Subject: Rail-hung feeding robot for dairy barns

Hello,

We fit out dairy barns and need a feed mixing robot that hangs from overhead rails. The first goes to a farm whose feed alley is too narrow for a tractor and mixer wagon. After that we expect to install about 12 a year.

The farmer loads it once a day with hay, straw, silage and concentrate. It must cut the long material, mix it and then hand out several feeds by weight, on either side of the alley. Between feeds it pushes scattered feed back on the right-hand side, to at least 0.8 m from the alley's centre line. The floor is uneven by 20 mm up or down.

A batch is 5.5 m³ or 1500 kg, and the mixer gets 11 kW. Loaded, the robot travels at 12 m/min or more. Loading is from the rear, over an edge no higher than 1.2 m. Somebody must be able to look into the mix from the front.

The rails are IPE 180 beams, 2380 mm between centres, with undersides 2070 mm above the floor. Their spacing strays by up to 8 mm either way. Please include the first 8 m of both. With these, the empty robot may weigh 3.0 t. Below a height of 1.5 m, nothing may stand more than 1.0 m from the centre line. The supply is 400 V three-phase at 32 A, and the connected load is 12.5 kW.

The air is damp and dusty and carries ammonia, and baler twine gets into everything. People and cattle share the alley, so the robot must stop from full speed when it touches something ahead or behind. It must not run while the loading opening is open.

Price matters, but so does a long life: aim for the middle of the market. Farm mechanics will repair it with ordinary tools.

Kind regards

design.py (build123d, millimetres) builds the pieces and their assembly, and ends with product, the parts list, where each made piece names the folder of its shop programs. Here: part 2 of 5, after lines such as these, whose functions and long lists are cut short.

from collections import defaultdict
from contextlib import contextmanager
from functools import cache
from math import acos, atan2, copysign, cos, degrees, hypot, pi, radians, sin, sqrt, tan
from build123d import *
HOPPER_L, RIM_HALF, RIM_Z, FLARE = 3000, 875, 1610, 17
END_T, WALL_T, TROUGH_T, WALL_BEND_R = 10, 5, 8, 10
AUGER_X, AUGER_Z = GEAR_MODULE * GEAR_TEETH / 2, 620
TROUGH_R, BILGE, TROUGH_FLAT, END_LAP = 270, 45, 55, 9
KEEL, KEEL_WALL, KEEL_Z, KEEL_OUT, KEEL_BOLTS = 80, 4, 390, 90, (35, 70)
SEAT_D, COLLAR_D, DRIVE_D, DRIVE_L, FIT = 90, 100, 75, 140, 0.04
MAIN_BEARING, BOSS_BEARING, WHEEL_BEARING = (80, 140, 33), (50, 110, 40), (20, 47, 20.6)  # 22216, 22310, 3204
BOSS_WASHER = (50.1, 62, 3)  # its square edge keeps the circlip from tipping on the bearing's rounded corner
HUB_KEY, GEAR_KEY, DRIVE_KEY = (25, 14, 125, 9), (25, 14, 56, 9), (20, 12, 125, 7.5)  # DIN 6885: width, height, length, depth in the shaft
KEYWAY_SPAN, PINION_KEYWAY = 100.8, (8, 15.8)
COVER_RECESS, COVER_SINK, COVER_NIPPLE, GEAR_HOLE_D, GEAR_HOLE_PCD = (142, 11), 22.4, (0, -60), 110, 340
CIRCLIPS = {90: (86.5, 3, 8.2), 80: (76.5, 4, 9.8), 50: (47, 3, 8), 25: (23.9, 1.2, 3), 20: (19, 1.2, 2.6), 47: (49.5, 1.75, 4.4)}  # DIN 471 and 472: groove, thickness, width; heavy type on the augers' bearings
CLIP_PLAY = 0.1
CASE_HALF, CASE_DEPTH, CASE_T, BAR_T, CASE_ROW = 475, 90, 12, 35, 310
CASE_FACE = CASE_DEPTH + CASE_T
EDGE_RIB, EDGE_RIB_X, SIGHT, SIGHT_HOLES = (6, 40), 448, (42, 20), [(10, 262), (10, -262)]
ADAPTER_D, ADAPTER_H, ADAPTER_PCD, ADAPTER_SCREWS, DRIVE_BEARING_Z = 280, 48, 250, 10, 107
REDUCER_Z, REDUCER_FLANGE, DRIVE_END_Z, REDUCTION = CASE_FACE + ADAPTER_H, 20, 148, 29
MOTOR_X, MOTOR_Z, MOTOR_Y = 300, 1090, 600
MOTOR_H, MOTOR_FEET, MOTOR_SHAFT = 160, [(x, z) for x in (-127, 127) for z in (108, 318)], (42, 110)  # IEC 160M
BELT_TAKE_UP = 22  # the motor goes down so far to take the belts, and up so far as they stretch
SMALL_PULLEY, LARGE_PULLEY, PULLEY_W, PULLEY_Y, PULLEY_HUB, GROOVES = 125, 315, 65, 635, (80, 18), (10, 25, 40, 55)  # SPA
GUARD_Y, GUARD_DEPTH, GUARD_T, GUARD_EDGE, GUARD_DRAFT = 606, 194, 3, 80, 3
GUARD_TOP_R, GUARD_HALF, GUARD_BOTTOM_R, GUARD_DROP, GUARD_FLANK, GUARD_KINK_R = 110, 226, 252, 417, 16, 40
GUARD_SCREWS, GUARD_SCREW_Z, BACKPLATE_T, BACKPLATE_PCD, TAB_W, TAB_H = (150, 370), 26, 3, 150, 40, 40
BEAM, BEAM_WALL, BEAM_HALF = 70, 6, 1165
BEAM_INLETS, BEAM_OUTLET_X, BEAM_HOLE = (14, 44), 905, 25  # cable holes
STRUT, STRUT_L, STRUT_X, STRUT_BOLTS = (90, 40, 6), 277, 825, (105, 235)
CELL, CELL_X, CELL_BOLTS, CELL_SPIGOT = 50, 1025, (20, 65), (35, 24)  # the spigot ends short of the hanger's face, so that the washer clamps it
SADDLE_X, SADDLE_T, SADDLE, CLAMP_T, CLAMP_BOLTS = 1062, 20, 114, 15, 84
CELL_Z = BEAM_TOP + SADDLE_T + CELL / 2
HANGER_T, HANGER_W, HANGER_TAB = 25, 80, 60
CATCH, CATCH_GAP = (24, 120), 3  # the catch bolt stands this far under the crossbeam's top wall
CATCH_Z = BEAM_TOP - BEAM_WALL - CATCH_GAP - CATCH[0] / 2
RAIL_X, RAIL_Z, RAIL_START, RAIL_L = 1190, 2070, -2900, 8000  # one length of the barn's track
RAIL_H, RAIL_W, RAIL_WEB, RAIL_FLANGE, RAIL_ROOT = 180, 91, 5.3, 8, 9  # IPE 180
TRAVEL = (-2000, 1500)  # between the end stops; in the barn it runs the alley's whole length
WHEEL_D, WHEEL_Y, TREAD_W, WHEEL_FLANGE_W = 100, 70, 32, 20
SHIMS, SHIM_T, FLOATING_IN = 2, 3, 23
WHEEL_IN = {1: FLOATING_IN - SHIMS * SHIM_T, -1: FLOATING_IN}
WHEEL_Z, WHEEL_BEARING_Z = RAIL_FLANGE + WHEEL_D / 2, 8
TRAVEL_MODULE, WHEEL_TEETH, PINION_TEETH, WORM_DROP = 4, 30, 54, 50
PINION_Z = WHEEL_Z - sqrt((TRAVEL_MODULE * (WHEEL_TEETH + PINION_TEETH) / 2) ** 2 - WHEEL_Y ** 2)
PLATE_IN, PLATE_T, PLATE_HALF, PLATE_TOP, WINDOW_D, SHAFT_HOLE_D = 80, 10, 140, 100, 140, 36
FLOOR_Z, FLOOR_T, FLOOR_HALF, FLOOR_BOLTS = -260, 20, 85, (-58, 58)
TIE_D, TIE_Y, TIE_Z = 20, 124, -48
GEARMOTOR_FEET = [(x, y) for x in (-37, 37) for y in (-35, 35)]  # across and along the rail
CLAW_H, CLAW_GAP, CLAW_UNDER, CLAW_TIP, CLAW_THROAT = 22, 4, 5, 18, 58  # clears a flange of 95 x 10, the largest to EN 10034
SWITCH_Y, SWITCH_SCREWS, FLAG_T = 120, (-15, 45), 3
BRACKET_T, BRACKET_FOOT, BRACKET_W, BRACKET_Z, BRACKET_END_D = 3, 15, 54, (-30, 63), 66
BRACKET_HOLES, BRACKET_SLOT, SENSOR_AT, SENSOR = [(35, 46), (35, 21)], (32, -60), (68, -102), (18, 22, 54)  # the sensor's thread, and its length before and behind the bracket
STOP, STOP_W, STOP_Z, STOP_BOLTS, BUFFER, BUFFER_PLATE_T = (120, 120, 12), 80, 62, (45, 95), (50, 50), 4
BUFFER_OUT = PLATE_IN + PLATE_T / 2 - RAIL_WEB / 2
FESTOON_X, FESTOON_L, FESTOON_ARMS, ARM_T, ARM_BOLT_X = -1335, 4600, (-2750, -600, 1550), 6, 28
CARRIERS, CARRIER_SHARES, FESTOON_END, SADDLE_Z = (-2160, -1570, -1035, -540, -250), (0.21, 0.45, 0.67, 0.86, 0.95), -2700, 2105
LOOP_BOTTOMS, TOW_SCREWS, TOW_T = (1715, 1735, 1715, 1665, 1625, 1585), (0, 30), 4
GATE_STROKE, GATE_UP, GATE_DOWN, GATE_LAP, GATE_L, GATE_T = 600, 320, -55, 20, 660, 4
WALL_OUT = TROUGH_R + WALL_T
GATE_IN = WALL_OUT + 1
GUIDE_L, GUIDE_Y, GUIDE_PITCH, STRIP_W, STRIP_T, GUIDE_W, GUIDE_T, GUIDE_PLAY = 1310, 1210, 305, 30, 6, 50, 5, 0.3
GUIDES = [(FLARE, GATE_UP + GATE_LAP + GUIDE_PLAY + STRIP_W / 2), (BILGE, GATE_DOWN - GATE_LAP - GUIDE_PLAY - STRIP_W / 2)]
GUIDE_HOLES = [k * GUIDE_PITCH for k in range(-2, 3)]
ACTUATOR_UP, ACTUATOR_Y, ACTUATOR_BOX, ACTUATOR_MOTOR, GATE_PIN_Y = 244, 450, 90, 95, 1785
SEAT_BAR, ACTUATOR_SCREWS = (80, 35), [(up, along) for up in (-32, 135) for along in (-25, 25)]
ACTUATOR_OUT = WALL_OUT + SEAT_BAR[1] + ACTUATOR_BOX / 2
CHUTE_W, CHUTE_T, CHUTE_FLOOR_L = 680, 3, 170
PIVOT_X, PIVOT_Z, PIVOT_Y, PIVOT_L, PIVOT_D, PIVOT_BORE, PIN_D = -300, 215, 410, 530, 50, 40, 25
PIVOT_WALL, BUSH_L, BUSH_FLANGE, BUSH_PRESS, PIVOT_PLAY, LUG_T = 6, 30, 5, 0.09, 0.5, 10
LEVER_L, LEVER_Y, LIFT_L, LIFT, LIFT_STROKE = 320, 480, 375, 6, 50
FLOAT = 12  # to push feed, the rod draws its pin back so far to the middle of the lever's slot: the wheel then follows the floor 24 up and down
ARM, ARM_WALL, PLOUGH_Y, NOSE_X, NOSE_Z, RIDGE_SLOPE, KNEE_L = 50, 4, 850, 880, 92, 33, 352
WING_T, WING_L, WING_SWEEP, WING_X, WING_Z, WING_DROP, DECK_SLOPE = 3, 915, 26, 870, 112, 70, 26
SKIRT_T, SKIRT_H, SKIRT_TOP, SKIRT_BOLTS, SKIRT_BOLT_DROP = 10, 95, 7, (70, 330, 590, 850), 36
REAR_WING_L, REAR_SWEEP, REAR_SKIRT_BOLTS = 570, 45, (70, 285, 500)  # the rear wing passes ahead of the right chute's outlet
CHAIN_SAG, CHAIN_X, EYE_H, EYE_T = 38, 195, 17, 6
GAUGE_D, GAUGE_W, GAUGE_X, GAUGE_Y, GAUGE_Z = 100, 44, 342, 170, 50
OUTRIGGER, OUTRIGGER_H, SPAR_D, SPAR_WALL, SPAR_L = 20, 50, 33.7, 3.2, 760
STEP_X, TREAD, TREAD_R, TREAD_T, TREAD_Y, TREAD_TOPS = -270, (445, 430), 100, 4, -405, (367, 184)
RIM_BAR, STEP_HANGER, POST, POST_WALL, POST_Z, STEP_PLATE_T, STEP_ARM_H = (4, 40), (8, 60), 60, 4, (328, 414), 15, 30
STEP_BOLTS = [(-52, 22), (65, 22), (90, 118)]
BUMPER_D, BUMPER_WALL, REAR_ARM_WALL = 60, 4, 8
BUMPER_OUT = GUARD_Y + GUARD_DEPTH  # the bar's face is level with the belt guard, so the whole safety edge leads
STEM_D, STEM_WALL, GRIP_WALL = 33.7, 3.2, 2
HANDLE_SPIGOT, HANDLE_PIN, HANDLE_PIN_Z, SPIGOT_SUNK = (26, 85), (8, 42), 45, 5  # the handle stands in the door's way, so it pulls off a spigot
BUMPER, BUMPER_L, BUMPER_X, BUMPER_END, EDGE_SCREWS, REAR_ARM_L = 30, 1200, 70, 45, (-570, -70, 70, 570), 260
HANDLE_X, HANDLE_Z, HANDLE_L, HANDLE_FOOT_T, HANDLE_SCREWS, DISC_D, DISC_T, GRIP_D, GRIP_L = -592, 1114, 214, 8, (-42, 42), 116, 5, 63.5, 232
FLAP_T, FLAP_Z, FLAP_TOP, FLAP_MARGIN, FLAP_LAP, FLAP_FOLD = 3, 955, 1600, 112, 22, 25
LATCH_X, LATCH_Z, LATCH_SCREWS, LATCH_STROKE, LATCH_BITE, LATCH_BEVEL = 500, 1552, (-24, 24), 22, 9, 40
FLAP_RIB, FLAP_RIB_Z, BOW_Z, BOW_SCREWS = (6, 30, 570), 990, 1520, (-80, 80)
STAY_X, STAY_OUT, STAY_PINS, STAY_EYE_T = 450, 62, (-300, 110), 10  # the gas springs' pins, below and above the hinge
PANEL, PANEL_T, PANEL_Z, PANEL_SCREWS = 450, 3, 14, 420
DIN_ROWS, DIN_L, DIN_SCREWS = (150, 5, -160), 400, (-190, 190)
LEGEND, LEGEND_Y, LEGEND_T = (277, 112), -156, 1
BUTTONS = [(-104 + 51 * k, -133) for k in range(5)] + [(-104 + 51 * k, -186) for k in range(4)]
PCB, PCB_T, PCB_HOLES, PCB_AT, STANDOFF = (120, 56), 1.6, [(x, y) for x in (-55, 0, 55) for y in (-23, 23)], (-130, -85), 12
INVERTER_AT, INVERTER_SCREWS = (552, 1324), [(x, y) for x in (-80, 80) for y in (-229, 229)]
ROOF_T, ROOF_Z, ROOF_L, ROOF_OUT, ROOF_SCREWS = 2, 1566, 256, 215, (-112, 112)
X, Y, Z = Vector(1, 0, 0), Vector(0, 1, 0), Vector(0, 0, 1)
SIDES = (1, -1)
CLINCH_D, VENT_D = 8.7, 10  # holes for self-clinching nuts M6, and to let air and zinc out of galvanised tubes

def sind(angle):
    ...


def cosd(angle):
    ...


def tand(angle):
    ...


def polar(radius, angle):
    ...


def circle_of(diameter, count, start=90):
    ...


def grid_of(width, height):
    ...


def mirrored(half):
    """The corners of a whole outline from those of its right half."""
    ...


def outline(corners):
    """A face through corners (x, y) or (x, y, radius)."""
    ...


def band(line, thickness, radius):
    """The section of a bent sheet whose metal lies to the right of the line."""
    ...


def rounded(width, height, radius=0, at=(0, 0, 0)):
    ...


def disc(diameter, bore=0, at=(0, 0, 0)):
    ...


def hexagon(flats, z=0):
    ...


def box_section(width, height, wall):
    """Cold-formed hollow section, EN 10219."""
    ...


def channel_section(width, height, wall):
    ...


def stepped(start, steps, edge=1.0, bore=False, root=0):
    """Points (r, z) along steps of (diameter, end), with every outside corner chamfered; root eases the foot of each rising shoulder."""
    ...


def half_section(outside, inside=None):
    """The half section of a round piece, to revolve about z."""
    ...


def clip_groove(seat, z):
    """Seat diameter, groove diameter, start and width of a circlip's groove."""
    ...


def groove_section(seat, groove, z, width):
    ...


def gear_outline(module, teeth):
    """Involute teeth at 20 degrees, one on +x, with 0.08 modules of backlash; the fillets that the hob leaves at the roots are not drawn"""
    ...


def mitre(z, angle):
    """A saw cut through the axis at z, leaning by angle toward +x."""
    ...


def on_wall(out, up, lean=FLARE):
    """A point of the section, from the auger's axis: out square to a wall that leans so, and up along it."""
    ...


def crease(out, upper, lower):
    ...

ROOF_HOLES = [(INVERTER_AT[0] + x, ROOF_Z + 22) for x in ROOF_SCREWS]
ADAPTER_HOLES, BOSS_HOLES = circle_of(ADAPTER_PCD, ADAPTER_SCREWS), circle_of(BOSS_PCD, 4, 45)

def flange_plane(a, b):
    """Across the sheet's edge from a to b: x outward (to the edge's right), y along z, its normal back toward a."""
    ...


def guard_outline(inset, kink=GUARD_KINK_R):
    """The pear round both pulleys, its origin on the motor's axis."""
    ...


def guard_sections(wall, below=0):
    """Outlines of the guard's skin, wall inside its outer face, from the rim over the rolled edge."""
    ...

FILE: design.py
def guard_screw(side, down):
    """The seat of a screw on the guard's flank."""
    x, y = on_wall(GUARD_TOP_R - GUARD_SCREW_Z * tand(GUARD_DRAFT), -down, -GUARD_FLANK)
    normal = Vector(side * cosd(GUARD_FLANK), sind(GUARD_FLANK), tand(GUARD_DRAFT))
    return Plane((side * x, y, GUARD_SCREW_Z), z_dir=normal).location


GUARD_SEATS = [guard_screw(side, down) for side in SIDES for down in GUARD_SCREWS]
REDUCER_AXIS = (AUGER_X - MOTOR_X, AUGER_Z - MOTOR_Z)


def make_belt_guard():
    with BuildPart() as guard:
        for wall, mode in ((0, Mode.ADD), (GUARD_T, Mode.SUBTRACT)):
            sections = guard_sections(wall)
            loft(sections[:2], ruled=True, mode=mode)
            loft(sections[1:], mode=mode)
        with Locations(GUARD_SEATS):
            Hole(3.75, 2 * GUARD_T)
    return guard.part


def make_guard_backplate():
    t, inset = BACKPLATE_T, 10
    reach = inset - (GUARD_T + t) / cosd(GUARD_DRAFT)
    tab = [(-1, t), (reach - t * tand(GUARD_DRAFT), t), (reach - TAB_H * tand(GUARD_DRAFT), TAB_H)]
    with BuildPart() as plate:
        extrude(guard_outline(inset), t)
        for down in GUARD_SCREWS:
            ends = mirrored([on_wall(GUARD_TOP_R - inset, -down + end * TAB_W / 2, -GUARD_FLANK) for end in (-1, 1)])
            for edge in (ends[:2], ends[2:]):
                extrude(flange_plane(*edge) * band(tab, t, t), TAB_W)
        with BuildSketch():
            SlotOverall(2 * BELT_TAKE_UP + 52, 52, rotation=90)
        extrude(amount=t, mode=Mode.SUBTRACT)
        with Locations(REDUCER_AXIS):
            Hole(30)
            with Locations(circle_of(BACKPLATE_PCD, 4, 45)):
                Hole(4.5)
        with Locations(GUARD_SEATS):
            Hole(CLINCH_D / 2, GUARD_T + 2 * t)
    return plate.part


# ---------------------------------------------------------------- suspension and trolleys

def make_crossbeam():
    with BuildPart() as beam:
        extrude(box_section(BEAM, BEAM, BEAM_WALL), BEAM_HALF, both=True)
        with Locations([Plane((0, -BEAM / 2, z), z_dir=-Y) for z in BEAM_INLETS], [Plane((0, BEAM / 2, side * BEAM_OUTLET_X), z_dir=Y) for side in SIDES]):
            Hole(BEAM_HOLE / 2, BEAM_WALL)
        with Locations([Plane((0, -BEAM / 2, side * LATCH_X), z_dir=-Y) for side in SIDES]):
            Hole(7, BEAM_WALL)
    return beam.part


@cache
def make_right_strut():
    with BuildPart() as strut:
        extrude(Pos(0, 0, -STRUT[0]) * channel_section(*STRUT), STRUT_L + STRUT[0])
        split(bisect_by=mitre(0, -FLARE), keep=Keep.TOP)
        with Locations([Plane((0, STRUT[2], s), z_dir=Y) for s in STRUT_BOLTS]):
            Hole(8.75)
    return strut.part


def make_left_strut():
    with BuildPart() as strut:
        mirror(make_right_strut(), Plane.YZ)
    return strut.part


def make_cell_saddle():
    with BuildPart() as saddle:
        extrude(rounded(SADDLE, SADDLE, 8), SADDLE_T)
        with Locations(grid_of(CLAMP_BOLTS, CLAMP_BOLTS)):
            Hole(6)
        with Locations([(CELL_X + x - SADDLE_X, 0) for x in CELL_BOLTS]):
            Hole(8)
    return saddle.part


def make_clamp_plate():
    with BuildPart() as plate:
        extrude(rounded(SADDLE, SADDLE, 8), CLAMP_T)
        with Locations(grid_of(CLAMP_BOLTS, CLAMP_BOLTS)):
            Hole(6.75)
    return plate.part


def make_hanger():
    """Origin on the load cell's axis. The lower bolt reaches into the crossbeam and catches it if the cell breaks."""
    top = RAIL_Z + FLOOR_Z - CELL_Z
    with BuildPart() as hanger:
        extrude(outline(mirrored([(HANGER_W / 2, RIM_Z - CELL_Z, 25), (HANGER_W / 2, top - 45, 30), (HANGER_W - 10, top - 12), (HANGER_W - 10, top),
                                  (HANGER_TAB / 2, top), (HANGER_TAB / 2, top + FLOOR_T)])), HANGER_T / 2, both=True)
        Hole(CELL_SPIGOT[0] / 2 + 0.2)
        with Locations((0, CATCH_Z - CELL_Z)):
            Hole(CATCH[0] / 2)
    return hanger.part


def make_trolley_floor():
    with BuildPart() as floor:
        extrude(rounded(2 * PLATE_IN, 2 * FLOOR_HALF), FLOOR_T)
        extrude(rounded(HANGER_T + 0.4, HANGER_TAB + 1), FLOOR_T, mode=Mode.SUBTRACT)
        with Locations([Plane((side * PLATE_IN, y, FLOOR_T / 2), z_dir=X * side) for side in SIDES for y in FLOOR_BOLTS]):
            Hole(6, 24)
            Hole(5.1, 30)
        with Locations(GEARMOTOR_FEET):
            Hole(4.5)
    return floor.part


def trolley_outline():
    """Origin at the rail's underside, x along the rail."""
    with BuildSketch() as sketch:
        add(outline(mirrored([(FLOOR_HALF, FLOOR_Z - 8, 8), (PLATE_HALF, TIE_Z - 15, 30), (PLATE_HALF, PLATE_TOP, 16)])))
        with Locations([(side * WHEEL_Y, WHEEL_Z) for side in SIDES]):
            Circle(8.15, mode=Mode.SUBTRACT)
        with Locations([(y, FLOOR_Z + FLOOR_T / 2) for y in FLOOR_BOLTS], [(side * TIE_Y, TIE_Z) for side in SIDES]):
            Circle(6.5, mode=Mode.SUBTRACT)
    return sketch.sketch


def make_outer_trolley_plate():
    with BuildPart() as plate:
        extrude(trolley_outline(), PLATE_T)
        with Locations((0, PINION_Z)):
            Hole(SHAFT_HOLE_D / 2)
        with Locations([(0, z) for z in TOW_SCREWS]):
            Hole(4)
    return plate.part


def make_inner_trolley_plate():
    with BuildPart() as plate:
        extrude(trolley_outline(), PLATE_T)
        with Locations((0, PINION_Z)):
            Hole(WINDOW_D / 2)
        with Locations([(side * SWITCH_Y, z) for side in SIDES for z in SWITCH_SCREWS]):
            Hole(3)
    return plate.part


def make_drop_stop():
    """A claw round the rail's flange: it catches the trolley if a wheel fails, and keeps it from climbing"""
    low, high = -CLAW_UNDER, RAIL_FLANGE + CLAW_GAP
    with BuildPart() as claw:
        extrude(outline([(PLATE_IN, -CLAW_H), (PLATE_IN, RAIL_FLANGE + CLAW_H), (CLAW_TIP, RAIL_FLANGE + CLAW_H, 10), (CLAW_TIP, high, 2), (CLAW_THROAT, high, 2),
                         (CLAW_THROAT, low, 2), (CLAW_TIP, low, 2), (CLAW_TIP, -CLAW_H, 10)]), PLATE_T / 2, both=True)
    return claw.part


def make_tie_rod():
    with BuildPart() as rod:
        Cylinder(TIE_D / 2, 2 * PLATE_IN)
        with Locations([Plane((0, 0, side * PLATE_IN), z_dir=Z * side) for side in SIDES]):
            Hole(6, 24)
            Hole(5.1, 30)
    return rod.part


WHEEL_W, WHEEL_SHOULDER = TREAD_W + WHEEL_FLANGE_W, WHEEL_BEARING_Z + WHEEL_BEARING[2]
WHEEL_SEAT_D = WHEEL_BEARING[1] - 0.02  # the middle of N7: the outer ring turns under the load
WHEEL = (stepped(0, [(WHEEL_D, TREAD_W), (TRAVEL_MODULE * (WHEEL_TEETH + 2), WHEEL_W)], root=1),
         stepped(0, [(WHEEL_SEAT_D, WHEEL_SHOULDER), (WHEEL_BEARING[1] - 6, WHEEL_W)], 0.5, bore=True))
WHEEL_GROOVE = clip_groove(WHEEL_BEARING[1], WHEEL_BEARING_Z - CIRCLIPS[WHEEL_BEARING[1]][1] - CLIP_PLAY)
AXLE_SHOULDER, AXLE_THREAD = PLATE_IN - FLOATING_IN, (16, 26)
AXLE_SOCKET, SOCKET_PILOT = (8, 8), (8.2, 11)  # a hexagon key holds the axle against its nut: size and depth
AXLE = stepped(3, [(WHEEL_BEARING[0] + 0.01, WHEEL_SHOULDER), (28, AXLE_SHOULDER), (AXLE_THREAD[0], AXLE_SHOULDER + 40)], 0.8)
AXLE_GROOVE = clip_groove(WHEEL_BEARING[0], WHEEL_BEARING_Z - CIRCLIPS[WHEEL_BEARING[0]][1] - CLIP_PLAY)
PINION = stepped(0, [(TRAVEL_MODULE * (PINION_TEETH + 2), WHEEL_FLANGE_W)]), stepped(0, [(PIN_D, WHEEL_FLANGE_W)], 0.5, bore=True)


def make_plain_wheel():
    with BuildPart() as wheel:
        revolve(half_section(*WHEEL))
        revolve(groove_section(*WHEEL_GROOVE), mode=Mode.SUBTRACT)
    return wheel.part


def make_geared_wheel():
    with BuildPart() as wheel:
        revolve(half_section(*WHEEL))
        revolve(groove_section(*WHEEL_GROOVE), mode=Mode.SUBTRACT)
        extrude(gear_outline(TRAVEL_MODULE, WHEEL_TEETH), WHEEL_W, dir=Z, mode=Mode.INTERSECT)
    return wheel.part


def make_wheel_axle():
    end = AXLE[-1][1]
    with BuildPart() as axle:
        revolve(half_section(AXLE))
        revolve(groove_section(*AXLE_GROOVE), mode=Mode.SUBTRACT)
        with Locations((0, 0, end)):
            Hole(SOCKET_PILOT[0] / 2, SOCKET_PILOT[1])
        extrude(hexagon(AXLE_SOCKET[0], end), -AXLE_SOCKET[1], mode=Mode.SUBTRACT)
    return axle.part


def make_travel_gear():
    with BuildPart() as gear:
        revolve(half_section(*PINION))
        extrude(gear_outline(TRAVEL_MODULE, PINION_TEETH), WHEEL_FLANGE_W, dir=Z, mode=Mode.INTERSECT)
        extrude(rounded(PINION_KEYWAY[1], PINION_KEYWAY[0], 0, (PINION_KEYWAY[1] / 2, 0)), WHEEL_FLANGE_W, mode=Mode.SUBTRACT)
    return gear.part


def make_end_stop():
    """One of two angles back to back on the rail's web: x out from the web, y away from the trolley."""
    width, height, wall = STOP
    with BuildPart() as stop:
        extrude(outline([(0, 0), (width, 0), (width, wall), (wall, wall), (wall, height), (0, height)]), STOP_W / 2, both=True)
        with Locations([Plane((wall, y, 0), z_dir=X) for y in STOP_BOLTS]):
            Hole(6.75, wall)
        with Locations(Plane((BUFFER_OUT, wall, 0), z_dir=Y)):
            Hole(5.5, wall)
    return stop.part


def make_switch_flag():
    """Hangs on the end stop, facing the limit switch's head, which slows the travel 500 from it and stops it at 150"""
    with BuildPart() as flag:
        extrude(outline([(-20, 22, 5), (-20, -22, 5), (38, -210, 10), (118, -210, 10), (118, -130, 10), (25, 22, 5)]), FLAG_T / 2, both=True)
        Hole(5.5)
    return flag.part


def make_sensor_bracket():
    """Origin on the trolley plate at the rail's underside, x along the rail; the leg that stands out carries the limit switch."""
    (low, high), t, (out, down) = BRACKET_Z, BRACKET_T, SENSOR_AT
    with BuildPart() as bracket:
        extrude(Plane.XZ.offset(-high) * band([(-BRACKET_FOOT, t), (BRACKET_FOOT, t), (BRACKET_FOOT, 4 * t)], t, t), high - low)
        with BuildSketch(Plane.ZY.offset(-BRACKET_FOOT - t)):
            add(outline([(4 * t, high), (BRACKET_W, high, 16), (BRACKET_W, low, 60), (out + 8, down), (out - 10, down - 20), (4 * t, down + 12, 16)]))
            with Locations(SENSOR_AT):
                Circle(BRACKET_END_D / 2)
                Circle(SENSOR[0] / 2 + 0.25, mode=Mode.SUBTRACT)
            with Locations(BRACKET_HOLES):
                Circle(4.5, mode=Mode.SUBTRACT)
            with Locations(BRACKET_SLOT):
                SlotOverall(36, 7, rotation=90, mode=Mode.SUBTRACT)
        extrude(amount=t)
        with Locations([(0, z) for z in SWITCH_SCREWS]):
            Hole(3.5)
    return bracket.part


def make_festoon_arm():
    reach = -RAIL_X - FESTOON_X
    with BuildPart() as arm:
        extrude(outline([(-reach - 25, -20, 5), (RAIL_W / 2, -20, 5), (RAIL_W / 2, 20, 5), (-reach - 25, 20, 5)]), ARM_T)
        with Locations((-reach, 0), (-ARM_BOLT_X, 0), (ARM_BOLT_X, 0)):
            Hole(4.5)
    return arm.part


def make_tow_arm():
    """Draws the festoon along; origin on the outer trolley plate at the rail's underside."""
    top, reach = SADDLE_Z - RAIL_Z + 25, -FESTOON_X - RAIL_X - PLATE_IN - PLATE_T
    with BuildPart() as arm:
        extrude(Plane.YZ * band([(-16, TOW_T), (top, TOW_T), (top, reach + 25)], TOW_T, TOW_T), 22, both=True)
        with Locations([(0, z) for z in TOW_SCREWS]):
            Hole(4.5)
        with Locations(Plane((0, top + TOW_T, reach), z_dir=Y)):
            Hole(4.5, 4)
    return arm.part


# ---------------------------------------------------------------- gates and chutes

def make_gate():
    line = [on_wall(GATE_IN, GATE_DOWN - GATE_LAP, BILGE), crease(GATE_IN, FLARE, BILGE), on_wall(GATE_IN, GATE_UP + GATE_LAP)]
    with BuildPart() as gate:
        extrude(band(line, GATE_T, WALL_BEND_R), GATE_L / 2, both=True)
    return gate.part


def make_gate_lug():
    foot = GATE_IN + GATE_T - ACTUATOR_OUT
    with BuildPart() as lug:
        extrude(outline([(-20, foot), (40, foot), (14, 16, 12), (-15, 16, 12)]), LUG_T / 2, both=True)
        Hole(6.1)
    return lug.part


def make_guide_strip():
    with BuildPart() as strip:
        extrude(rounded(GUIDE_L, STRIP_W), STRIP_T)
        with Locations([(x, 0) for x in GUIDE_HOLES]):
            Hole(5)
    return strip.part


def make_gate_guide():
    with BuildPart() as guide:
        extrude(rounded(GUIDE_L, GUIDE_W, 0, (0, (STRIP_W - GUIDE_W) / 2)), GUIDE_T)
        with Locations([(x, 0) for x in GUIDE_HOLES]):
            Hole(4.5)
    return guide.part


GUIDE_OUT = WALL_OUT + STRIP_T + GUIDE_T
CHUTE_FLOOR_UP = GUIDES[1][1] + 24


def make_chute_cheek():
    """Origin on the auger's axis. It stands on both guides and clears the gate."""
    inner = [on_wall(GUIDE_OUT, GUIDES[0][1] + 12), crease(GUIDE_OUT, FLARE, BILGE), on_wall(GUIDE_OUT, CHUTE_FLOOR_UP - 12, BILGE),
             on_wall(GUIDE_OUT + CHUTE_FLOOR_L, CHUTE_FLOOR_UP - 12, BILGE)]
    with BuildPart() as cheek:
        extrude(outline([*inner, (468, -372, 25), (410, -100, 500), (470, 130, 120), on_wall(GUIDE_OUT + 15, GUIDES[0][1] + 12)]), CHUTE_T / 2, both=True)
        with Locations(on_wall(ACTUATOR_OUT, ACTUATOR_UP)):
            Hole(26)
    return cheek.part


def make_chute_floor():
    with BuildPart() as floor:
        extrude(rounded(CHUTE_W, CHUTE_FLOOR_L), CHUTE_T / 2, both=True)
    return floor.part


def make_actuator_seat():
    """A flat bar welded on the side wall; z runs up the wall from the screw's axis."""
    with BuildPart() as seat:
        extrude(rounded(*SEAT_BAR, 0, (0, SEAT_BAR[1] / 2, -50)), 205)
        with Locations([Plane((along, 0, up), z_dir=-Y) for up, along in ACTUATOR_SCREWS]):
            Hole(4, 14)
            Hole(3.4, 18)
    return seat.part


# ---------------------------------------------------------------- pusher

def make_pivot_bracket():
    top = AUGER_Z - TROUGH_R - TROUGH_T - PIVOT_Z
    with BuildPart() as bracket:
        extrude(outline(mirrored([(30, -30, 28), (30, top)])), LUG_T)
        Hole(PIN_D / 2 + 0.2)
    return bracket.part


PIVOT_INSIDE = stepped(0, [(PIVOT_BORE, BUSH_L + 2), (PIVOT_D - 2 * PIVOT_WALL, PIVOT_L - BUSH_L - 2), (PIVOT_BORE, PIVOT_L)], bore=True)


def make_pivot_tube():
    with BuildPart() as tube:
        revolve(half_section([(PIVOT_D / 2, 0), (PIVOT_D / 2, PIVOT_L)], PIVOT_INSIDE))
    return tube.part


BUSH = stepped(-BUSH_L, [(PIVOT_BORE + BUSH_PRESS, 0), (PIVOT_D, BUSH_FLANGE)], 0.5), stepped(-BUSH_L, [(PIN_D + 0.2, BUSH_FLANGE)], 0.5, bore=True)
PIN_L = PIVOT_L + 2 * (BUSH_FLANGE + PIVOT_PLAY + LUG_T)


def make_pivot_bush():
    with BuildPart() as bush:
        revolve(half_section(*BUSH))
    return bush.part


def make_pivot_pin():
    with BuildPart() as pin:
        Cylinder(PIN_D / 2, PIN_L)
        with Locations([Plane((0, 0, side * PIN_L / 2), z_dir=Z * side) for side in SIDES]):
            Hole(5, 20)
            Hole(4.25, 25)
    return pin.part


def make_pusher_lever():
    """y points down: the actuator's pin lifts the plough at the slot's lower end."""
    with BuildPart() as lever:
        extrude(outline([(-42, -44, 38), (LEVER_L + 18, -16 - 2 * FLOAT, 14), (LEVER_L + 18, 16, 14), (-42, 44, 38)]), LUG_T / 2, both=True)
        Hole(PIVOT_D / 2 + 0.15)
        with BuildSketch():
            with Locations((LEVER_L, -FLOAT)):
                SlotCenterToCenter(2 * FLOAT, 12.4, rotation=90)
        extrude(amount=LUG_T, both=True, mode=Mode.SUBTRACT)
    return lever.part


def make_arm_cheek():
    with BuildPart() as cheek:
        extrude(outline([(-42, -46, 36), (170, -14, 6), (170, 14, 6), (-42, 46, 36)]), LUG_T / 2, both=True)
        Hole(PIVOT_D / 2 + 0.15)
    return cheek.part


ARM_START = PIVOT_X + PIVOT_D / 2 + 10
ARM_L = NOSE_X - (PIVOT_Z - NOSE_Z + ARM / 2 / cosd(RIDGE_SLOPE)) / tand(RIDGE_SLOPE) - ARM_START


def make_pusher_arm():
    with BuildPart() as arm:
        extrude(box_section(ARM, ARM, ARM_WALL), ARM_L + ARM)
        split(bisect_by=mitre(ARM_L, RIDGE_SLOPE - 90), keep=Keep.BOTTOM)
        with Locations(Plane((-ARM / 2, 0, ARM_L), z_dir=-X)):
            Hole(VENT_D / 2, ARM_WALL)
    return arm.part


def make_plough_ridge():
    with BuildPart() as ridge:
        extrude(Pos(0, 0, -ARM) * box_section(ARM, ARM, ARM_WALL), KNEE_L + ARM)
        split(bisect_by=mitre(0, RIDGE_SLOPE), keep=Keep.TOP)
    return ridge.part


def wing_section(slope, lip):
    """Across a wing: y inward from the blade's top edge, z up."""
    return Plane.YZ * band([(0, -WING_DROP), (0, 0), polar(lip, slope)], WING_T, WING_T)


def make_front_wing():
    """Origin at the nose, the blade along -x; its deck slopes up to the ridge."""
    deck = Plane((0, 0, 0), x_dir=X, z_dir=(0, -sind(DECK_SLOPE), cosd(DECK_SLOPE)))
    lip, width = 5, 232
    skew = (width - lip) * cosd(DECK_SLOPE) * tand(WING_SWEEP)
    with BuildPart() as wing:
        extrude(wing_section(DECK_SLOPE, lip), -WING_L)
        extrude(deck * outline([(0, lip), (-skew, width), (85 - WING_L, 90, 20), (-WING_L, 25), (-WING_L, lip)]), -WING_T)
        with Locations([Plane((-x, 0, -SKIRT_BOLT_DROP), z_dir=-Y) for x in SKIRT_BOLTS]):
            Hole(5.5, WING_T)
    return wing.part


def make_rear_wing():
    lip, width = 8, 60
    with BuildPart() as wing:
        extrude(wing_section(0, lip), REAR_WING_L)
        extrude(outline([(0, lip), (REAR_WING_L, lip), (REAR_WING_L, width, 10), ((width - lip) * tand(REAR_SWEEP), width)]), -WING_T)
        with Locations([Plane((x, 0, -SKIRT_BOLT_DROP), z_dir=-Y) for x in REAR_SKIRT_BOLTS]):
            Hole(5.5, WING_T)
    return wing.part


def make_plough_skirt(length=WING_L, bolts=SKIRT_BOLTS):
    with BuildPart() as skirt:
        extrude(rounded(length, SKIRT_H, 3, (length / 2, -SKIRT_TOP - SKIRT_H / 2)), SKIRT_T / 2, both=True)
        with Locations([(x, -SKIRT_BOLT_DROP) for x in bolts]):
            Hole(5.5)
    return skirt.part


def make_rear_skirt():
    return make_plough_skirt(REAR_WING_L, REAR_SKIRT_BOLTS)


FRONT_WING_Y = PLOUGH_Y - ARM / 2 - (5 * cosd(DECK_SLOPE) + WING_T * sind(DECK_SLOPE)) * sind(WING_SWEEP)
REAR_WING_Y = PLOUGH_Y + ARM / 2 + 8 * sind(REAR_SWEEP)
OUTRIGGER_L = WING_X - (FRONT_WING_Y - GAUGE_Y) * tand(WING_SWEEP) - WING_T / cosd(WING_SWEEP) - GAUGE_X


WINGS = [Plane((WING_X, y, WING_Z), x_dir=(sind(sweep), cosd(sweep), 0)).location for y, sweep in ((FRONT_WING_Y, WING_SWEEP), (REAR_WING_Y, -REAR_SWEEP))]
# The spar lies on the outrigger and against the deck's underside, and ends on the ridge.
SPAR_UP = GAUGE_Z - OUTRIGGER / 2 + OUTRIGGER_H + SPAR_D / 2 - WING_Z
SPAR_IN = (SPAR_UP + (WING_T + SPAR_D / 2) / cosd(DECK_SLOPE)) / tand(DECK_SLOPE)
SPAR_END = (PLOUGH_Y - ARM / 2 - FRONT_WING_Y - SPAR_IN * sind(WING_SWEEP)) / cosd(WING_SWEEP)
DECK_EYE = WINGS[0] * Rot(DECK_SLOPE, 0, 0) * Pos(75 - WING_L, 66, EYE_H)
CASE_EYE = Pos(CHAIN_X, -0.75 * CASE_DEPTH, AUGER_Z - CASE_ROW - BAR_T / 2 - EYE_H) * Rot(180, 0, 0)


def make_chain_eye():
    with BuildPart() as eye:
        extrude(outline(mirrored([(15, -EYE_H), (15, 15, 14)])), EYE_T / 2, both=True)
        Hole(7)
    return eye.part


def make_wheel_outrigger():
    with BuildPart() as bar:
        extrude(rounded(OUTRIGGER, OUTRIGGER_H, 0, (0, (OUTRIGGER_H - OUTRIGGER) / 2)), OUTRIGGER_L + OUTRIGGER)
        split(bisect_by=mitre(OUTRIGGER_L, WING_SWEEP), keep=Keep.BOTTOM)
        with Locations(Plane((0, 0, 0), z_dir=-Z)):
            Hole(5, 20)
            Hole(4.25, 25)
    return bar.part


def make_wing_spar():
    """A pipe under the front wing's deck, which takes the gauge wheel's twist to the ridge"""
    with BuildPart() as spar:
        extrude(disc(SPAR_D, SPAR_D - 2 * SPAR_WALL), SPAR_L + SPAR_D)
        split(bisect_by=mitre(SPAR_L, WING_SWEEP), keep=Keep.BOTTOM)
    return spar.part


LIFT_TOP = (PIVOT_X - LEVER_L, PIVOT_Z + LIFT_L)


def make_lift_lug():
    """Origin on the actuator's upper pin, y out from the left wall"""
    foot = WALL_OUT - (-LIFT_TOP[0] - AUGER_X) * cosd(FLARE) + (LIFT_TOP[1] - AUGER_Z) * sind(FLARE)
    with BuildPart() as lug:
        extrude(outline([(0, foot), (75, foot), (14, 16, 12), (-17, 16, 12)]), LUG_T / 2, both=True)
        Hole(6.1)
    return lug.part


# ---------------------------------------------------------------- steps, bumpers, handle

def make_step_plate():
    with BuildPart() as plate:
        extrude(outline([(-72, 0, 5), (160, 0, 5), (150, 55), (105, 146, 18), (38, 112), (38, 86), (-36, 86), (-36, 44), (-72, 44, 5)]), STEP_PLATE_T)
        with Locations(STEP_BOLTS):
            Hole(6.75)
    return plate.part


RIM_FOOT = TREAD_TOPS[0] - TREAD_T - RIM_BAR[1]
POST_FOOT = RIM_FOOT - BUMPER


def make_step_post():
    with BuildPart() as post:
        extrude(box_section(POST, POST, POST_WALL), POST_Z[1] - POST_FOOT)
    return post.part


STEP_ARM_Y = -CASE_FACE - STEP_PLATE_T - POST
STEP_FRONT = TREAD_Y - TREAD[1] / 2
BUMPER_ARM_L = BUMPER_OUT + STEP_ARM_Y - 3


def make_step_arm():
    length = STEP_ARM_Y - STEP_FRONT - RIM_BAR[0]
    with BuildPart() as arm:
        extrude(box_section(POST, STEP_ARM_H, POST_WALL), length)
        with Locations([Plane((0, -STEP_ARM_H / 2, z), z_dir=-Y) for z in (15, length - 15)]):
            Hole(VENT_D / 2, POST_WALL)
    return arm.part


def make_step_tread():
    with BuildPart() as tread:
        extrude(rounded(TREAD[0] - 4, TREAD[1] - 4, TREAD_R - 2), TREAD_T)
    return tread.part


def make_step_rim():
    wall, height = RIM_BAR
    with BuildPart() as rim:
        with BuildSketch():
            RectangleRounded(*TREAD, TREAD_R)
            RectangleRounded(TREAD[0] - 2 * wall, TREAD[1] - 2 * wall, TREAD_R - wall, mode=Mode.SUBTRACT)
            with Locations((0, TREAD[1] / 2)):
                Rectangle(POST, 4 * wall, mode=Mode.SUBTRACT)
        extrude(amount=-height)
    return rim.part

def make_step_hanger():
    with BuildPart() as hanger:
        extrude(rounded(*STEP_HANGER), TREAD_TOPS[0] - TREAD_TOPS[1] + RIM_BAR[1] - 10)
    return hanger.part


def make_bumper_bar():
    with BuildPart() as bar:
        extrude(box_section(BUMPER_D, BUMPER, BUMPER_WALL), BUMPER_L / 2, both=True)
        with Locations([Plane((0, 0, z), z_dir=X) for z in EDGE_SCREWS]):
            Hole(3.3)
    return bar.part


def make_front_bumper_arm():
    """Runs from the post under the upper tread, and carries the bar on its end"""
    with BuildPart() as arm:
        extrude(box_section(BUMPER_D, BUMPER, BUMPER_WALL), BUMPER_ARM_L)
        with Locations(Plane((0, -BUMPER / 2, 15), z_dir=-Y)):
            Hole(VENT_D / 2, BUMPER_WALL)
    return arm.part


REAR_ARM = KEEL - 2 * KEEL_WALL - 2


def make_rear_bumper_arm():
    with BuildPart() as arm:
        extrude(box_section(REAR_ARM, REAR_ARM, REAR_ARM_WALL), REAR_ARM_L)
        with Locations([Plane((0, -REAR_ARM / 2, z), z_dir=-Y) for z in KEEL_BOLTS]):
            Hole(4, REAR_ARM_WALL)
    return arm.part


def make_handle_foot():
    with BuildPart() as foot:
        extrude(rounded(56, 112, 8), HANDLE_FOOT_T)
        Hole(HANDLE_SPIGOT[0] / 2 + 0.15)
        with Locations([(0, z) for z in HANDLE_SCREWS]):
            Hole(4.5)
    return foot.part


def make_handle_stem():
    with BuildPart() as stem:
        extrude(disc(STEM_D, STEM_D - 2 * STEM_WALL), HANDLE_L)
        with Locations([Plane((0, 0, z), z_dir=X) for z in (HANDLE_PIN_Z, HANDLE_L - 15)]):  # the outer hole is the zinc's vent
            Hole(HANDLE_PIN[0] / 2 + 0.25)
    return stem.part


def make_handle_spigot():
    """Origin in the foot's face; it is plug-welded from behind."""
    with BuildPart() as spigot:
        extrude(disc(HANDLE_SPIGOT[0], 0, (0, 0, -SPIGOT_SUNK)), HANDLE_SPIGOT[1])
        with Locations(Plane((0, 0, HANDLE_PIN_Z), z_dir=X)):
            Hole(HANDLE_PIN[0] / 2 + 0.25)
    return spigot.part


def make_handle_disc():
    with BuildPart() as plate:
        extrude(disc(DISC_D), DISC_T)
    return plate.part


def make_handle_grip():
    with BuildPart() as grip:
        extrude(disc(GRIP_D, GRIP_D - 2 * GRIP_WALL), GRIP_L / 2, both=True)
    return grip.part


# ---------------------------------------------------------------- made pieces of the controls

def make_inverter_roof():
    with BuildPart() as roof:
        extrude(Plane.YZ * band([(ROOF_T, ROOF_OUT), (ROOF_T, ROOF_T), (36, ROOF_T)], ROOF_T, ROOF_T), ROOF_L / 2, both=True)
        with Locations([(x - INVERTER_AT[0], z - ROOF_Z) for x, z in ROOF_HOLES]):
            Hole(3.5)
    return roof.part


def make_mounting_panel():
    with BuildPart() as panel:
        extrude(rounded(PANEL, PANEL, 5), PANEL_T)
        with Locations(grid_of(PANEL_SCREWS, PANEL_SCREWS)):
            Hole(4.5)
        with Locations([(x, y) for x in DIN_SCREWS for y in DIN_ROWS]):
            Hole(CLINCH_D / 2)
        with Locations(PCB_AT):
            with Locations(PCB_HOLES):
                Hole(1.5)
    return panel.part


def make_legend_plate():
    with BuildPart() as plate:
        extrude(rounded(*LEGEND, 2), LEGEND_T)
        with Locations([(x, y - LEGEND_Y) for x, y in BUTTONS]):
            Hole(11.25)
    return plate.part


def make_summing_board():
    with BuildPart() as board:
        extrude(rounded(*PCB), PCB_T)
        with Locations(PCB_HOLES):
            Hole(1.6)
    return board.part


# ---------------------------------------------------------------- standard parts

HEX = {4: (7, 2.8, 3.2, 5), 6: (10, 4, 5.2, 7), 8: (13, 5.3, 6.8, 9.2), 10: (16, 6.4, 8.4, 11.4), 12: (18, 7.5, 10.8, 14.4), 16: (24, 10, 14.8, 19.6), 24: (36, 15)}  # flats, head, nut, lock nut
FLANGE_NUT = (10, 21.8, 1.5)  # ISO 7043: thread, the flange's diameter and thickness
WASHERS = {"Large washer M6": (6.4, 18, 1.6), "Large washer M10": (10.5, 30, 2.5), "Washer M12": (13, 24, 2.5), "Washer M16": (17, 30, SHIM_T), "Thick washer M16": (17, 45, 6),
           "Support washer": BOSS_WASHER}


@cache
def make_hex_bolt(size, length):
    with BuildPart() as bolt:
        extrude(hexagon(HEX[size][0]), HEX[size][1])
        extrude(disc(size), -length)
    return bolt.part


@cache
def make_cap_screw(size, length):
    with BuildPart() as screw:
        extrude(disc({3: 5.5, 6: 10, 8: 13, 10: 16, 12: 18, 16: 24}[size]), size)
        extrude(disc(size), -length)
        extrude(hexagon({3: 2.5, 6: 5, 8: 6, 10: 8, 12: 10, 16: 14}[size], size), -size / 2, mode=Mode.SUBTRACT)
    return screw.part


@cache
def make_dome_screw(size, length):
    rim, height = 0.875 * size, 0.55 * size
    with BuildPart() as screw:
        revolve(half_section([(size / 2, -length), (size / 2, 0), (rim, 0), (rim, height, 0.48 * size), (0.38 * size, height)]))
        extrude(hexagon({6: 4, 8: 5, 10: 6}[size], height), -0.3 * size, mode=Mode.SUBTRACT)
    return screw.part


@cache
def make_lock_nut(size):
    flats, _, body, height = HEX[size]
    with BuildPart() as nut:
        extrude(hexagon(flats), body)
        extrude(disc(0.9 * flats), height)
        Hole(size / 2)
    return nut.part


def make_flange_lock_nut():
    """Its flange spans the slot under a knife's bolt"""
    size, flange, rim = FLANGE_NUT
    with BuildPart() as nut:
        add(make_lock_nut(size))
        extrude(disc(flange, size), rim)
    return nut.part


def make_nut(size):
    with BuildPart() as nut:
        extrude(hexagon(HEX[size][0]), HEX[size][2])
        Hole(size / 2)
    return nut.part


def make_clinch_nut():
    with BuildPart() as nut:
        extrude(disc(11, 6), 4)
        extrude(disc(CLINCH_D, 6), -0.9)
    return nut.part


@cache
def make_ring(bore, diameter, width):
    """A washer, a shaft seal or, with no bore, a pin."""
    with BuildPart() as ring:
        revolve(half_section(stepped(0, [(diameter, width)], min(1, width / 8)), [(bore / 2, 0), (bore / 2, width)]))
    return ring.part


@cache
def make_bearing_ring(size, outer):
    bore, diameter, width = size
    parting, edge = bore + 0.4 * (diameter - bore), round(width / 20)
    with BuildPart() as ring:
        race = [(parting / 2 + out + 0.03 * outer, z * width) for out, z in ((0, 0), (0, 0.3), (2, 0.4), (2, 0.6), (0, 0.7), (0, 1))]
        revolve(half_section(stepped(0, [(diameter, width)], edge), race) if outer else half_section(race, stepped(0, [(bore, width)], edge, bore=True)))
    return ring.part


@cache
def make_circlip(seat):
    groove, thickness, width = CIRCLIPS[seat]
    width = copysign(width, seat - groove)
    rims = [disc(groove), disc(groove + 1.5 * width, 0, (0, -width / 4))]
    with BuildPart() as clip:
        extrude(rims[width > 0], thickness)
        extrude(rims[width < 0], thickness, mode=Mode.SUBTRACT)
        extrude(rounded(seat / 8, seat, 0, (0, seat / 2)), thickness, mode=Mode.SUBTRACT)
    return clip.part


@cache
def make_key(size, round_ends=True):
    width, height, length, _ = size
    with BuildPart() as key:
        with BuildSketch():
            (SlotOverall if round_ends else Rectangle)(length, width)
        extrude(amount=height)
    return key.part


def make_countersunk_screw():
    with BuildPart() as screw:
        revolve(half_section([(5, -55), (5, 5 - COVER_SINK / 2), (COVER_SINK / 2, 0)]))
        extrude(hexagon(6), -4, mode=Mode.SUBTRACT)
    return screw.part


def make_set_screw():
    with BuildPart() as screw:
        extrude(disc(8), -16)
        extrude(hexagon(4), -6, mode=Mode.SUBTRACT)
    return screw.part


def make_shoulder_screw(shoulder, length):
    thread, thread_l, head, head_l, key = {10: (8, 13, 16, 7, 5), 16: (12, 18, 24, 11, 8)}[shoulder]  # ISO 7379
    top = length + head_l
    with BuildPart() as screw:
        revolve(half_section([(thread / 2, -thread_l), (thread / 2, 0), (shoulder / 2, 0), (shoulder / 2, length), (head / 2, length), (head / 2, top, 1), (1, top)]))
        extrude(hexagon(key, top), -0.75 * key, mode=Mode.SUBTRACT)
    return screw.part


def make_grease_nipple(size):
    with BuildPart() as nipple:
        revolve(half_section([(size / 2, -size), (size / 2, 4), (2, 7), (3.2, 10), (2, 13)]))
        extrude(hexagon(9), 4)
    return nipple.part


PLUG_GRIP = 0.8


def make_plug(hole, diameter, bore=0):
    """With a bore it is a grommet."""
    shank = (hole + PLUG_GRIP) / 2
    with BuildPart() as plug:
        revolve(half_section([(shank, -6), (shank, 0), (diameter / 2, 0), (diameter / 2, 3, 2), (1, 3)]))
        if bore:
            Hole(bore / 2)
    return plug.part


def make_tube_plug(width, height, wall):
    with BuildPart() as plug:
        extrude(rounded(width, height, 2 * wall), 2)
        extrude(box_section(width - 2 * wall + PLUG_GRIP, height - 2 * wall + PLUG_GRIP, 2), -10)
    return plug.part


def make_sight_plug():
    length, width = SIGHT
    with BuildPart() as plug:
        for more, height in ((4, 2), (PLUG_GRIP, -8)):
            with BuildSketch():
                SlotOverall(length + more, width + more)
            extrude(amount=height)
    return plug.part


def make_buffer():
    with BuildPart() as buffer:
        revolve(half_section([(5, -28), (5, 0), (BUFFER[0] / 2, 0), (BUFFER[0] / 2, BUFFER[1] - BUFFER_PLATE_T)]))
    return buffer.part


# ---------------------------------------------------------------- bought units

BEAM_Y = (-BEAM / 2, HOPPER_L + BEAM / 2)
STOP_Y = [y + end + away * (PLATE_HALF + BUFFER[1]) for y, end, away in zip(BEAM_Y, TRAVEL, (-1, 1))]
TRACK, TRACK_Z, TRACK_DROP, ROLLER_PLAY = (30, 32, 1.5), RAIL_Z + RAIL_H, 12, 0.2


def make_rail():
    half = [(RAIL_W / 2, 0), (RAIL_W / 2, RAIL_FLANGE), (RAIL_WEB / 2, RAIL_FLANGE, RAIL_ROOT),
            (RAIL_WEB / 2, RAIL_H - RAIL_FLANGE, RAIL_ROOT), (RAIL_W / 2, RAIL_H - RAIL_FLANGE), (RAIL_W / 2, RAIL_H)]
    with BuildPart() as rail:
        extrude(Pos(0, 0, -RAIL_START) * outline(mirrored(half)), -RAIL_L)
        with Locations([Plane((0, STOP_Z, -y - away * hole), z_dir=X) for y, away in zip(STOP_Y, (-1, 1)) for hole in STOP_BOLTS]):
            Hole(6.75)
        with Locations([Plane((side * ARM_BOLT_X, RAIL_H, -y), z_dir=Y) for y in FESTOON_ARMS for side in SIDES]):
            Hole(4.5, RAIL_FLANGE)
    return rail.part


def make_festoon_track():
    width, height, wall = TRACK
    with BuildPart() as track:
        with BuildSketch(Plane.XY.offset(-RAIL_START)):
            with Locations((0, -TRACK_DROP - height / 2)):
                RectangleRounded(width, height, 2 * wall)
                RectangleRounded(width - 2 * wall, height - 2 * wall, wall, mode=Mode.SUBTRACT)
            add(rounded(10, 10, 0, (0, -TRACK_DROP - height)), mode=Mode.SUBTRACT)
        extrude(amount=-FESTOON_L)
        with Locations([Plane((0, -TRACK_DROP / 2, -y), z_dir=Y, x_dir=X) for y in FESTOON_ARMS]):
            Box(22, 30, TRACK_DROP)
            Hole(4, TRACK_DROP / 2)
    return track.part


def make_cable_carrier():
    """Origin in the middle of the cable clamp."""
    half, roller = TRACK[0] / 2 - TRACK[2] - ROLLER_PLAY / 2, TRACK[1] - 2 * TRACK[2] - ROLLER_PLAY
    axle = TRACK_Z - TRACK_DROP - TRACK[1] / 2 - ROLLER_PLAY / 2 - SADDLE_Z
    with BuildPart() as carrier:
        extrude(rounded(36, 36, 8), 9, both=True)
        extrude(Plane.ZY * outline(mirrored([(9, 16), (28, 50), (28, axle + 6)])), 3, both=True)
        for side in SIDES:
            revolve(Plane((0, axle, side * 16), z_dir=X) * half_section(stepped(-half, [(roller, half)], 2)), Axis((0, axle, side * 16), X))
        Hole(10)
    return carrier.part


def make_towing_clamp():
    with BuildPart() as clamp:
        extrude(rounded(36, 50, 8), 9, both=True)
        extrude(Plane((0, 25, 0), z_dir=Y) * disc(8), 16)
        Hole(10)
    return clamp.part


def make_mixer_motor():
    """Origin at the shaft's shoulder."""
    with BuildPart() as motor:
        revolve(half_section([(100, -480), (148, -480, 35), (148, -355), (128, -355), (128, -45), (138, -45), (138, -14, 22), (60, -8), (55, 0)]))
        with BuildSketch(Plane.XY.offset(-350)):
            with PolarLocations(140, 33, -30, 240, endpoint=True):
                Rectangle(30, 5)
        extrude(amount=295)
        for side in SIDES:
            foot = [(70, -100), (80, -MOTOR_H), (150, -MOTOR_H), (150, 20 - MOTOR_H), (102, 20 - MOTOR_H), (92, -80)]
            extrude(Pos(0, 0, -345) * outline([(side * x, y) for x, y in foot]), 265)
        with Locations([Plane((x, 20 - MOTOR_H, -back), z_dir=Y) for x, back in MOTOR_FEET]):
            Hole(7.25, 20)
        for size, low, high in ((112, 110, 172), (142, 172, 220), (148, 220, 231)):
            extrude(Plane((0, low, -230), z_dir=Y) * rounded(size, size, 12), high - low)
        extrude(Plane((70, 195, -200), z_dir=X) * hexagon(38), 32)
        extrude(rounded(70, 82, 6, (-155, -11, -240)), 80)
        revolve(half_section([(24.1, -400.2), (24.1, -302), (75.5, -302), (75.5, -88), (24.1, -88), (24.1, 0)]), mode=Mode.SUBTRACT)
    return motor.part


def shaft_key(z, length):
    """DIN 6885 key 12 x 8 in a 42 mm shaft: its section."""
    return rounded(8, 12, 0, (MOTOR_SHAFT[0] / 2 - 1, 0, z)), length


def make_mixer_rotor():
    diameter, length = MOTOR_SHAFT
    with BuildPart() as rotor:
        revolve(half_section(stepped(-400, [(48, -300), (150, -90), (48, 0), (diameter, length)])))
        extrude(*shaft_key(12, 90))
    return rotor.part


REDUCER_L = GUARD_Y - REDUCER_Z


def make_reducer_housing():
    spigot = DRIVE_BEARING_Z + MAIN_BEARING[2] + 0.2 - REDUCER_Z
    with BuildPart() as housing:
        revolve(half_section(stepped(spigot, [(MAIN_BEARING[1] - 0.06, 0), (ADAPTER_D, REDUCER_FLANGE), (196, 120), (224, 270), (196, REDUCER_L)], 2),
                             stepped(spigot, [(126, 0), (110.1, 40), (130.1, 147), (60.1, 400), (42.1, REDUCER_L)], 0.3, bore=True)))
        with Locations([(*at, REDUCER_FLANGE) for at in ADAPTER_HOLES]):
            Hole(6.75, REDUCER_FLANGE)
        with Locations([(*at, REDUCER_L) for at in circle_of(BACKPLATE_PCD, 4, 45)]):
            Hole(4, 20)
    return housing.part


def make_reducer_output():
    with BuildPart() as output:
        revolve(half_section(stepped(0, [(110, 40.1), (130, 146.9)])))
        extrude(disc(DRIVE_D), DRIVE_L + 2, mode=Mode.SUBTRACT)
        extrude(rounded(DRIVE_D + 9.8, DRIVE_KEY[0]), DRIVE_L + 2, mode=Mode.SUBTRACT)
    return output.part


def make_reducer_input():
    with BuildPart() as shaft:
        revolve(half_section(stepped(147.1, [(60, 399.9), (MOTOR_SHAFT[0], REDUCER_L + 100)])))
        extrude(*shaft_key(REDUCER_L + 15, 80))
    return shaft.part


def vee(radius, depth):
    """An SPA belt's section on its pitch radius."""
    return Plane.XZ * outline([(radius + out, hand * (5.5 + out * tand(19))) for out, hand in ((2.75, 1), (2.75, -1), (-depth, -1), (-depth, 1))])


PULLEY_SCREW = Plane((PULLEY_HUB[0] / 2, 0, -PULLEY_HUB[1] / 2), x_dir=Y, z_dir=X).location


def make_pulley(diameter):
    with BuildPart() as pulley:
        extrude(disc(diameter + 5.5, MOTOR_SHAFT[0]), PULLEY_W)
        for z in GROOVES:
            revolve(Pos(0, 0, z) * vee(diameter / 2, 11), mode=Mode.SUBTRACT)
        if diameter > SMALL_PULLEY:
            for z in (0, PULLEY_W - 25):
                extrude(disc(diameter - 45, 120, (0, 0, z)), 25, mode=Mode.SUBTRACT)
        extrude(disc(PULLEY_HUB[0], MOTOR_SHAFT[0]), -PULLEY_HUB[1])
        extrude(*shaft_key(-PULLEY_HUB[1], PULLEY_W + PULLEY_HUB[1]), mode=Mode.SUBTRACT)
        with Locations(PULLEY_SCREW):
            Hole(4, PULLEY_HUB[0] / 2)
    return pulley.part


def make_v_belt():
    span, large, small = hypot(*REDUCER_AXIS), LARGE_PULLEY / 2, SMALL_PULLEY / 2
    wrap = degrees(acos((large - small) / span))
    with BuildPart() as belt:
        revolve(Rot(0, 0, wrap) * vee(large, 7), revolution_arc=360 - 2 * wrap)
        for hand in SIDES:
            extrude(Rot(0, 0, hand * wrap) * vee(large, 7), span * sind(wrap), dir=(*polar(1, hand * (wrap - 90)), 0))
        revolve(Pos(span, 0) * Rot(0, 0, -wrap) * vee(small, 7), Axis((span, 0, 0), Z), 2 * wrap)
    return belt.part


def fan_motor(diameter, length):
    """Half section of a small motor, its fan cowl and grille at the far end."""
    r = diameter / 2
    return half_section([(r - 8, 0), (r - 3, 8), (r - 3, 0.55 * length), (r, 0.55 * length), (r, length, 14), (0.62 * r, length), (0.6 * r, length - 5),
                         (0.45 * r, length - 5), (0.43 * r, length), (0.38 * r, length), (0.36 * r, length - 5), (0.2 * r, length - 5), (0.18 * r, length)])


GEARMOTOR_SOLE = FLOOR_Z + FLOOR_T - PINION_Z
GEARMOTOR_HOLES = [(y, GEARMOTOR_SOLE, x) for x, y in GEARMOTOR_FEET]
GEAR_SEAT = {side: WHEEL_IN[side] + TREAD_W + 1 for side in SIDES}  # the wheels' flanges keep the rail off the gears


def make_travel_gearmotor(side):
    """Origin on the output's axis amid the trolley, y up; its two feet stand on the trolley's floor."""
    worm = Plane((side * 60, -WORM_DROP, 0), z_dir=X * side)
    with BuildPart() as unit:
        extrude(rounded(120, 144, 14, (0, -12)), 45, both=True)
        for across in {x for x, _ in GEARMOTOR_FEET}:
            extrude(Pos(0, 0, across) * outline(mirrored([(48, GEARMOTOR_SOLE), (42, -80)])), 8, both=True)
        extrude(worm * disc(88), 58)
        revolve(worm.offset(58) * fan_motor(138, 185), Axis(worm.origin, X))
        extrude(rounded(70, 30, 4, (side * 165, -WORM_DROP - 70)), 32, both=True)
        revolve(half_section([(17.55, -45), (17.55, -30.1), (22.55, -30.1), (22.55, 30.1), (17.55, 30.1), (17.55, 45)]), mode=Mode.SUBTRACT)
        with Locations([Plane(at, z_dir=-Y) for at in GEARMOTOR_HOLES]):
            Hole(4, 18)
    return unit.part


def make_travel_output(side):
    seat = GEAR_SEAT[side]
    with BuildPart() as shaft:
        revolve(half_section([(22.5, 0), *stepped(0, [(45, 30), (35, seat), (PIN_D, seat + WHEEL_FLANGE_W + 5)], 0.5)[2:]]))
        extrude(rounded(7, PINION_KEYWAY[0], 0, (12, 0, seat)), WHEEL_FLANGE_W - 1)
        revolve(groove_section(*clip_groove(PIN_D, seat + WHEEL_FLANGE_W)), mode=Mode.SUBTRACT)
        mirror(about=Plane.XY)
    return shaft.part


CELL_L = RAIL_X - HANGER_T / 2 - CELL_X


def make_load_cell():
    """Origin on the axis at the clamped end, z toward the hanger."""
    with BuildPart() as cell:
        extrude(rounded(CELL, CELL, 3), 88)
        revolve(half_section(stepped(80, [(44, 97), (CELL - 2, CELL_L - 8), (44, CELL_L), (CELL_SPIGOT[0], CELL_L + CELL_SPIGOT[1])], 0.5)))
        with Locations([Plane((0, CELL / 2, z), z_dir=Y) for z in CELL_BOLTS]):
            CounterBoreHole(8.5, 13, 16)
        with Locations((0, 0, CELL_L + CELL_SPIGOT[1])):
            Hole(8, 35)
    return cell.part


def make_gate_actuator():
    """Origin on the screw's axis at the back of the gear case; the motor lies above."""
    with BuildPart() as case:
        extrude(rounded(ACTUATOR_BOX, 195, 6, (0, 52.5)), ACTUATOR_BOX)
        extrude(disc(50), GATE_STROKE + 100)
        revolve(Plane((0, ACTUATOR_MOTOR, 0), z_dir=-Z) * fan_motor(116, 170), Axis((0, ACTUATOR_MOTOR, 0), Z))
        revolve(half_section([(18.1, 50), (18.1, GATE_STROKE + 90), (12.6, GATE_STROKE + 90), (12.6, GATE_STROKE + 100)]), mode=Mode.SUBTRACT)
        with Locations([Plane((0, up, ACTUATOR_BOX / 2 + along), z_dir=X) for up, along in ACTUATOR_SCREWS]):
            Hole(4.5)
    return case.part


def make_actuator_rod(nut, pin, throat=22):
    """The nut ends at z = nut; the fork's pin lies along y at z = pin."""
    back = pin - throat - 10
    with BuildPart() as rod:
        revolve(half_section([(18, nut - 40), (18, nut), (12.5, nut), (12.5, back)]))
        extrude(rounded(28, 28, 3, (0, 0, back)), throat + 24)
        extrude(rounded(30, LUG_T + 0.6, 0, (0, 0, pin - throat)), throat + 18, mode=Mode.SUBTRACT)
        with Locations(Plane((0, 0, pin), z_dir=Y)):
            Hole(6.1)
    return rod.part


def make_lift_actuator():
    """Origin on the upper pin, z down the rod"""
    with BuildPart() as case:
        extrude(rounded(28, 28, 3, (0, 0, -14)), 50)
        extrude(rounded(64, 126, 14, (0, -31, 34)), 70)
        extrude(disc(50, 0, (0, 0, 104)), 190)
        extrude(disc(58, 0, (0, -62, 104)), 125)
        extrude(rounded(30, LUG_T + 0.6, 0, (0, 0, -14)), 40, mode=Mode.SUBTRACT)
        revolve(half_section([(18.1, 155), (18.1, 245), (12.6, 245), (12.6, 294)]), mode=Mode.SUBTRACT)
        with Locations(Plane((0, 0, 0), z_dir=Y)):
            Hole(6.1)
    return case.part


def make_limit_switch():
    """An ultrasonic sensor in a threaded barrel, its transducer toward +z and its plug behind."""
    size, nose, tail = SENSOR
    with BuildPart() as switch:
        revolve(half_section([(6, -tail), (6, 14 - tail), (size / 2, 14 - tail), (size / 2, nose), (7, nose), (7, nose - 1)]))
        extrude(hexagon(size + 6), 4)
    return switch.part


def make_gauge_wheel():
    with BuildPart() as wheel:
        revolve(half_section(stepped(2, [(GAUGE_D, GAUGE_W - 2)], 5), stepped(2, [(18.1, 9.9), (30.1, GAUGE_W - 9.9), (18.1, GAUGE_W - 2)], 0.3, bore=True)))
    return wheel.part


def make_gauge_hub():
    with BuildPart() as hub:
        revolve(half_section(stepped(0, [(18, 10), (30, GAUGE_W - 10), (18, GAUGE_W)], 0.3)))
        Hole(5.2)
    return hub.part


def make_latch_case():
    with BuildPart() as case:
        extrude(rounded(66, 70, 4), 6)
        extrude(rounded(26, 70, 2), BEAM / 2 - FLAP_T + 13)
        with Locations(Plane((0, 0, BEAM / 2 - FLAP_T), x_dir=Z, z_dir=Y)):
            Hole(6.1)
            Box(18.2, 18.2, LATCH_STROKE + 10, mode=Mode.SUBTRACT)
        with Locations([(x, 0) for x in LATCH_SCREWS]):
            Hole(3.3)
    return case.part


def make_latch_bolt():
    """The square collar keeps the bevel toward the crossbeam, so that a push shuts the flap."""
    tip = RIM_Z + LATCH_BITE - LATCH_Z
    with BuildPart() as bolt:
        revolve(half_section(stepped(-70, [(32, -48)], 2)))
        extrude(disc(12, 0, (0, 0, -48)), tip + 48)
        extrude(rounded(18, 18, 0, (0, 0, LATCH_STROKE / 2)), 5, both=True)
        split(bisect_by=mitre(tip - 5.5 * tand(LATCH_BEVEL), LATCH_BEVEL), keep=Keep.BOTTOM)
    return bolt.part


def make_bow_handle():
    half = BOW_SCREWS[1]
    with BuildPart() as bow:
        with BuildLine(Plane.XZ) as path:
            FilletPolyline((-half, 0), (-half, 50), (half, 50), (half, 0), radius=22)
        sweep(disc(18, 0, (-half, 0, 0)), path.line)
        with Locations([Plane((x, 0, 0), z_dir=-Z) for x in BOW_SCREWS]):
            Hole(4, 16)
    return bow.part


STAY_L = hypot(STAY_PINS[1] - STAY_PINS[0], FLAP_T)
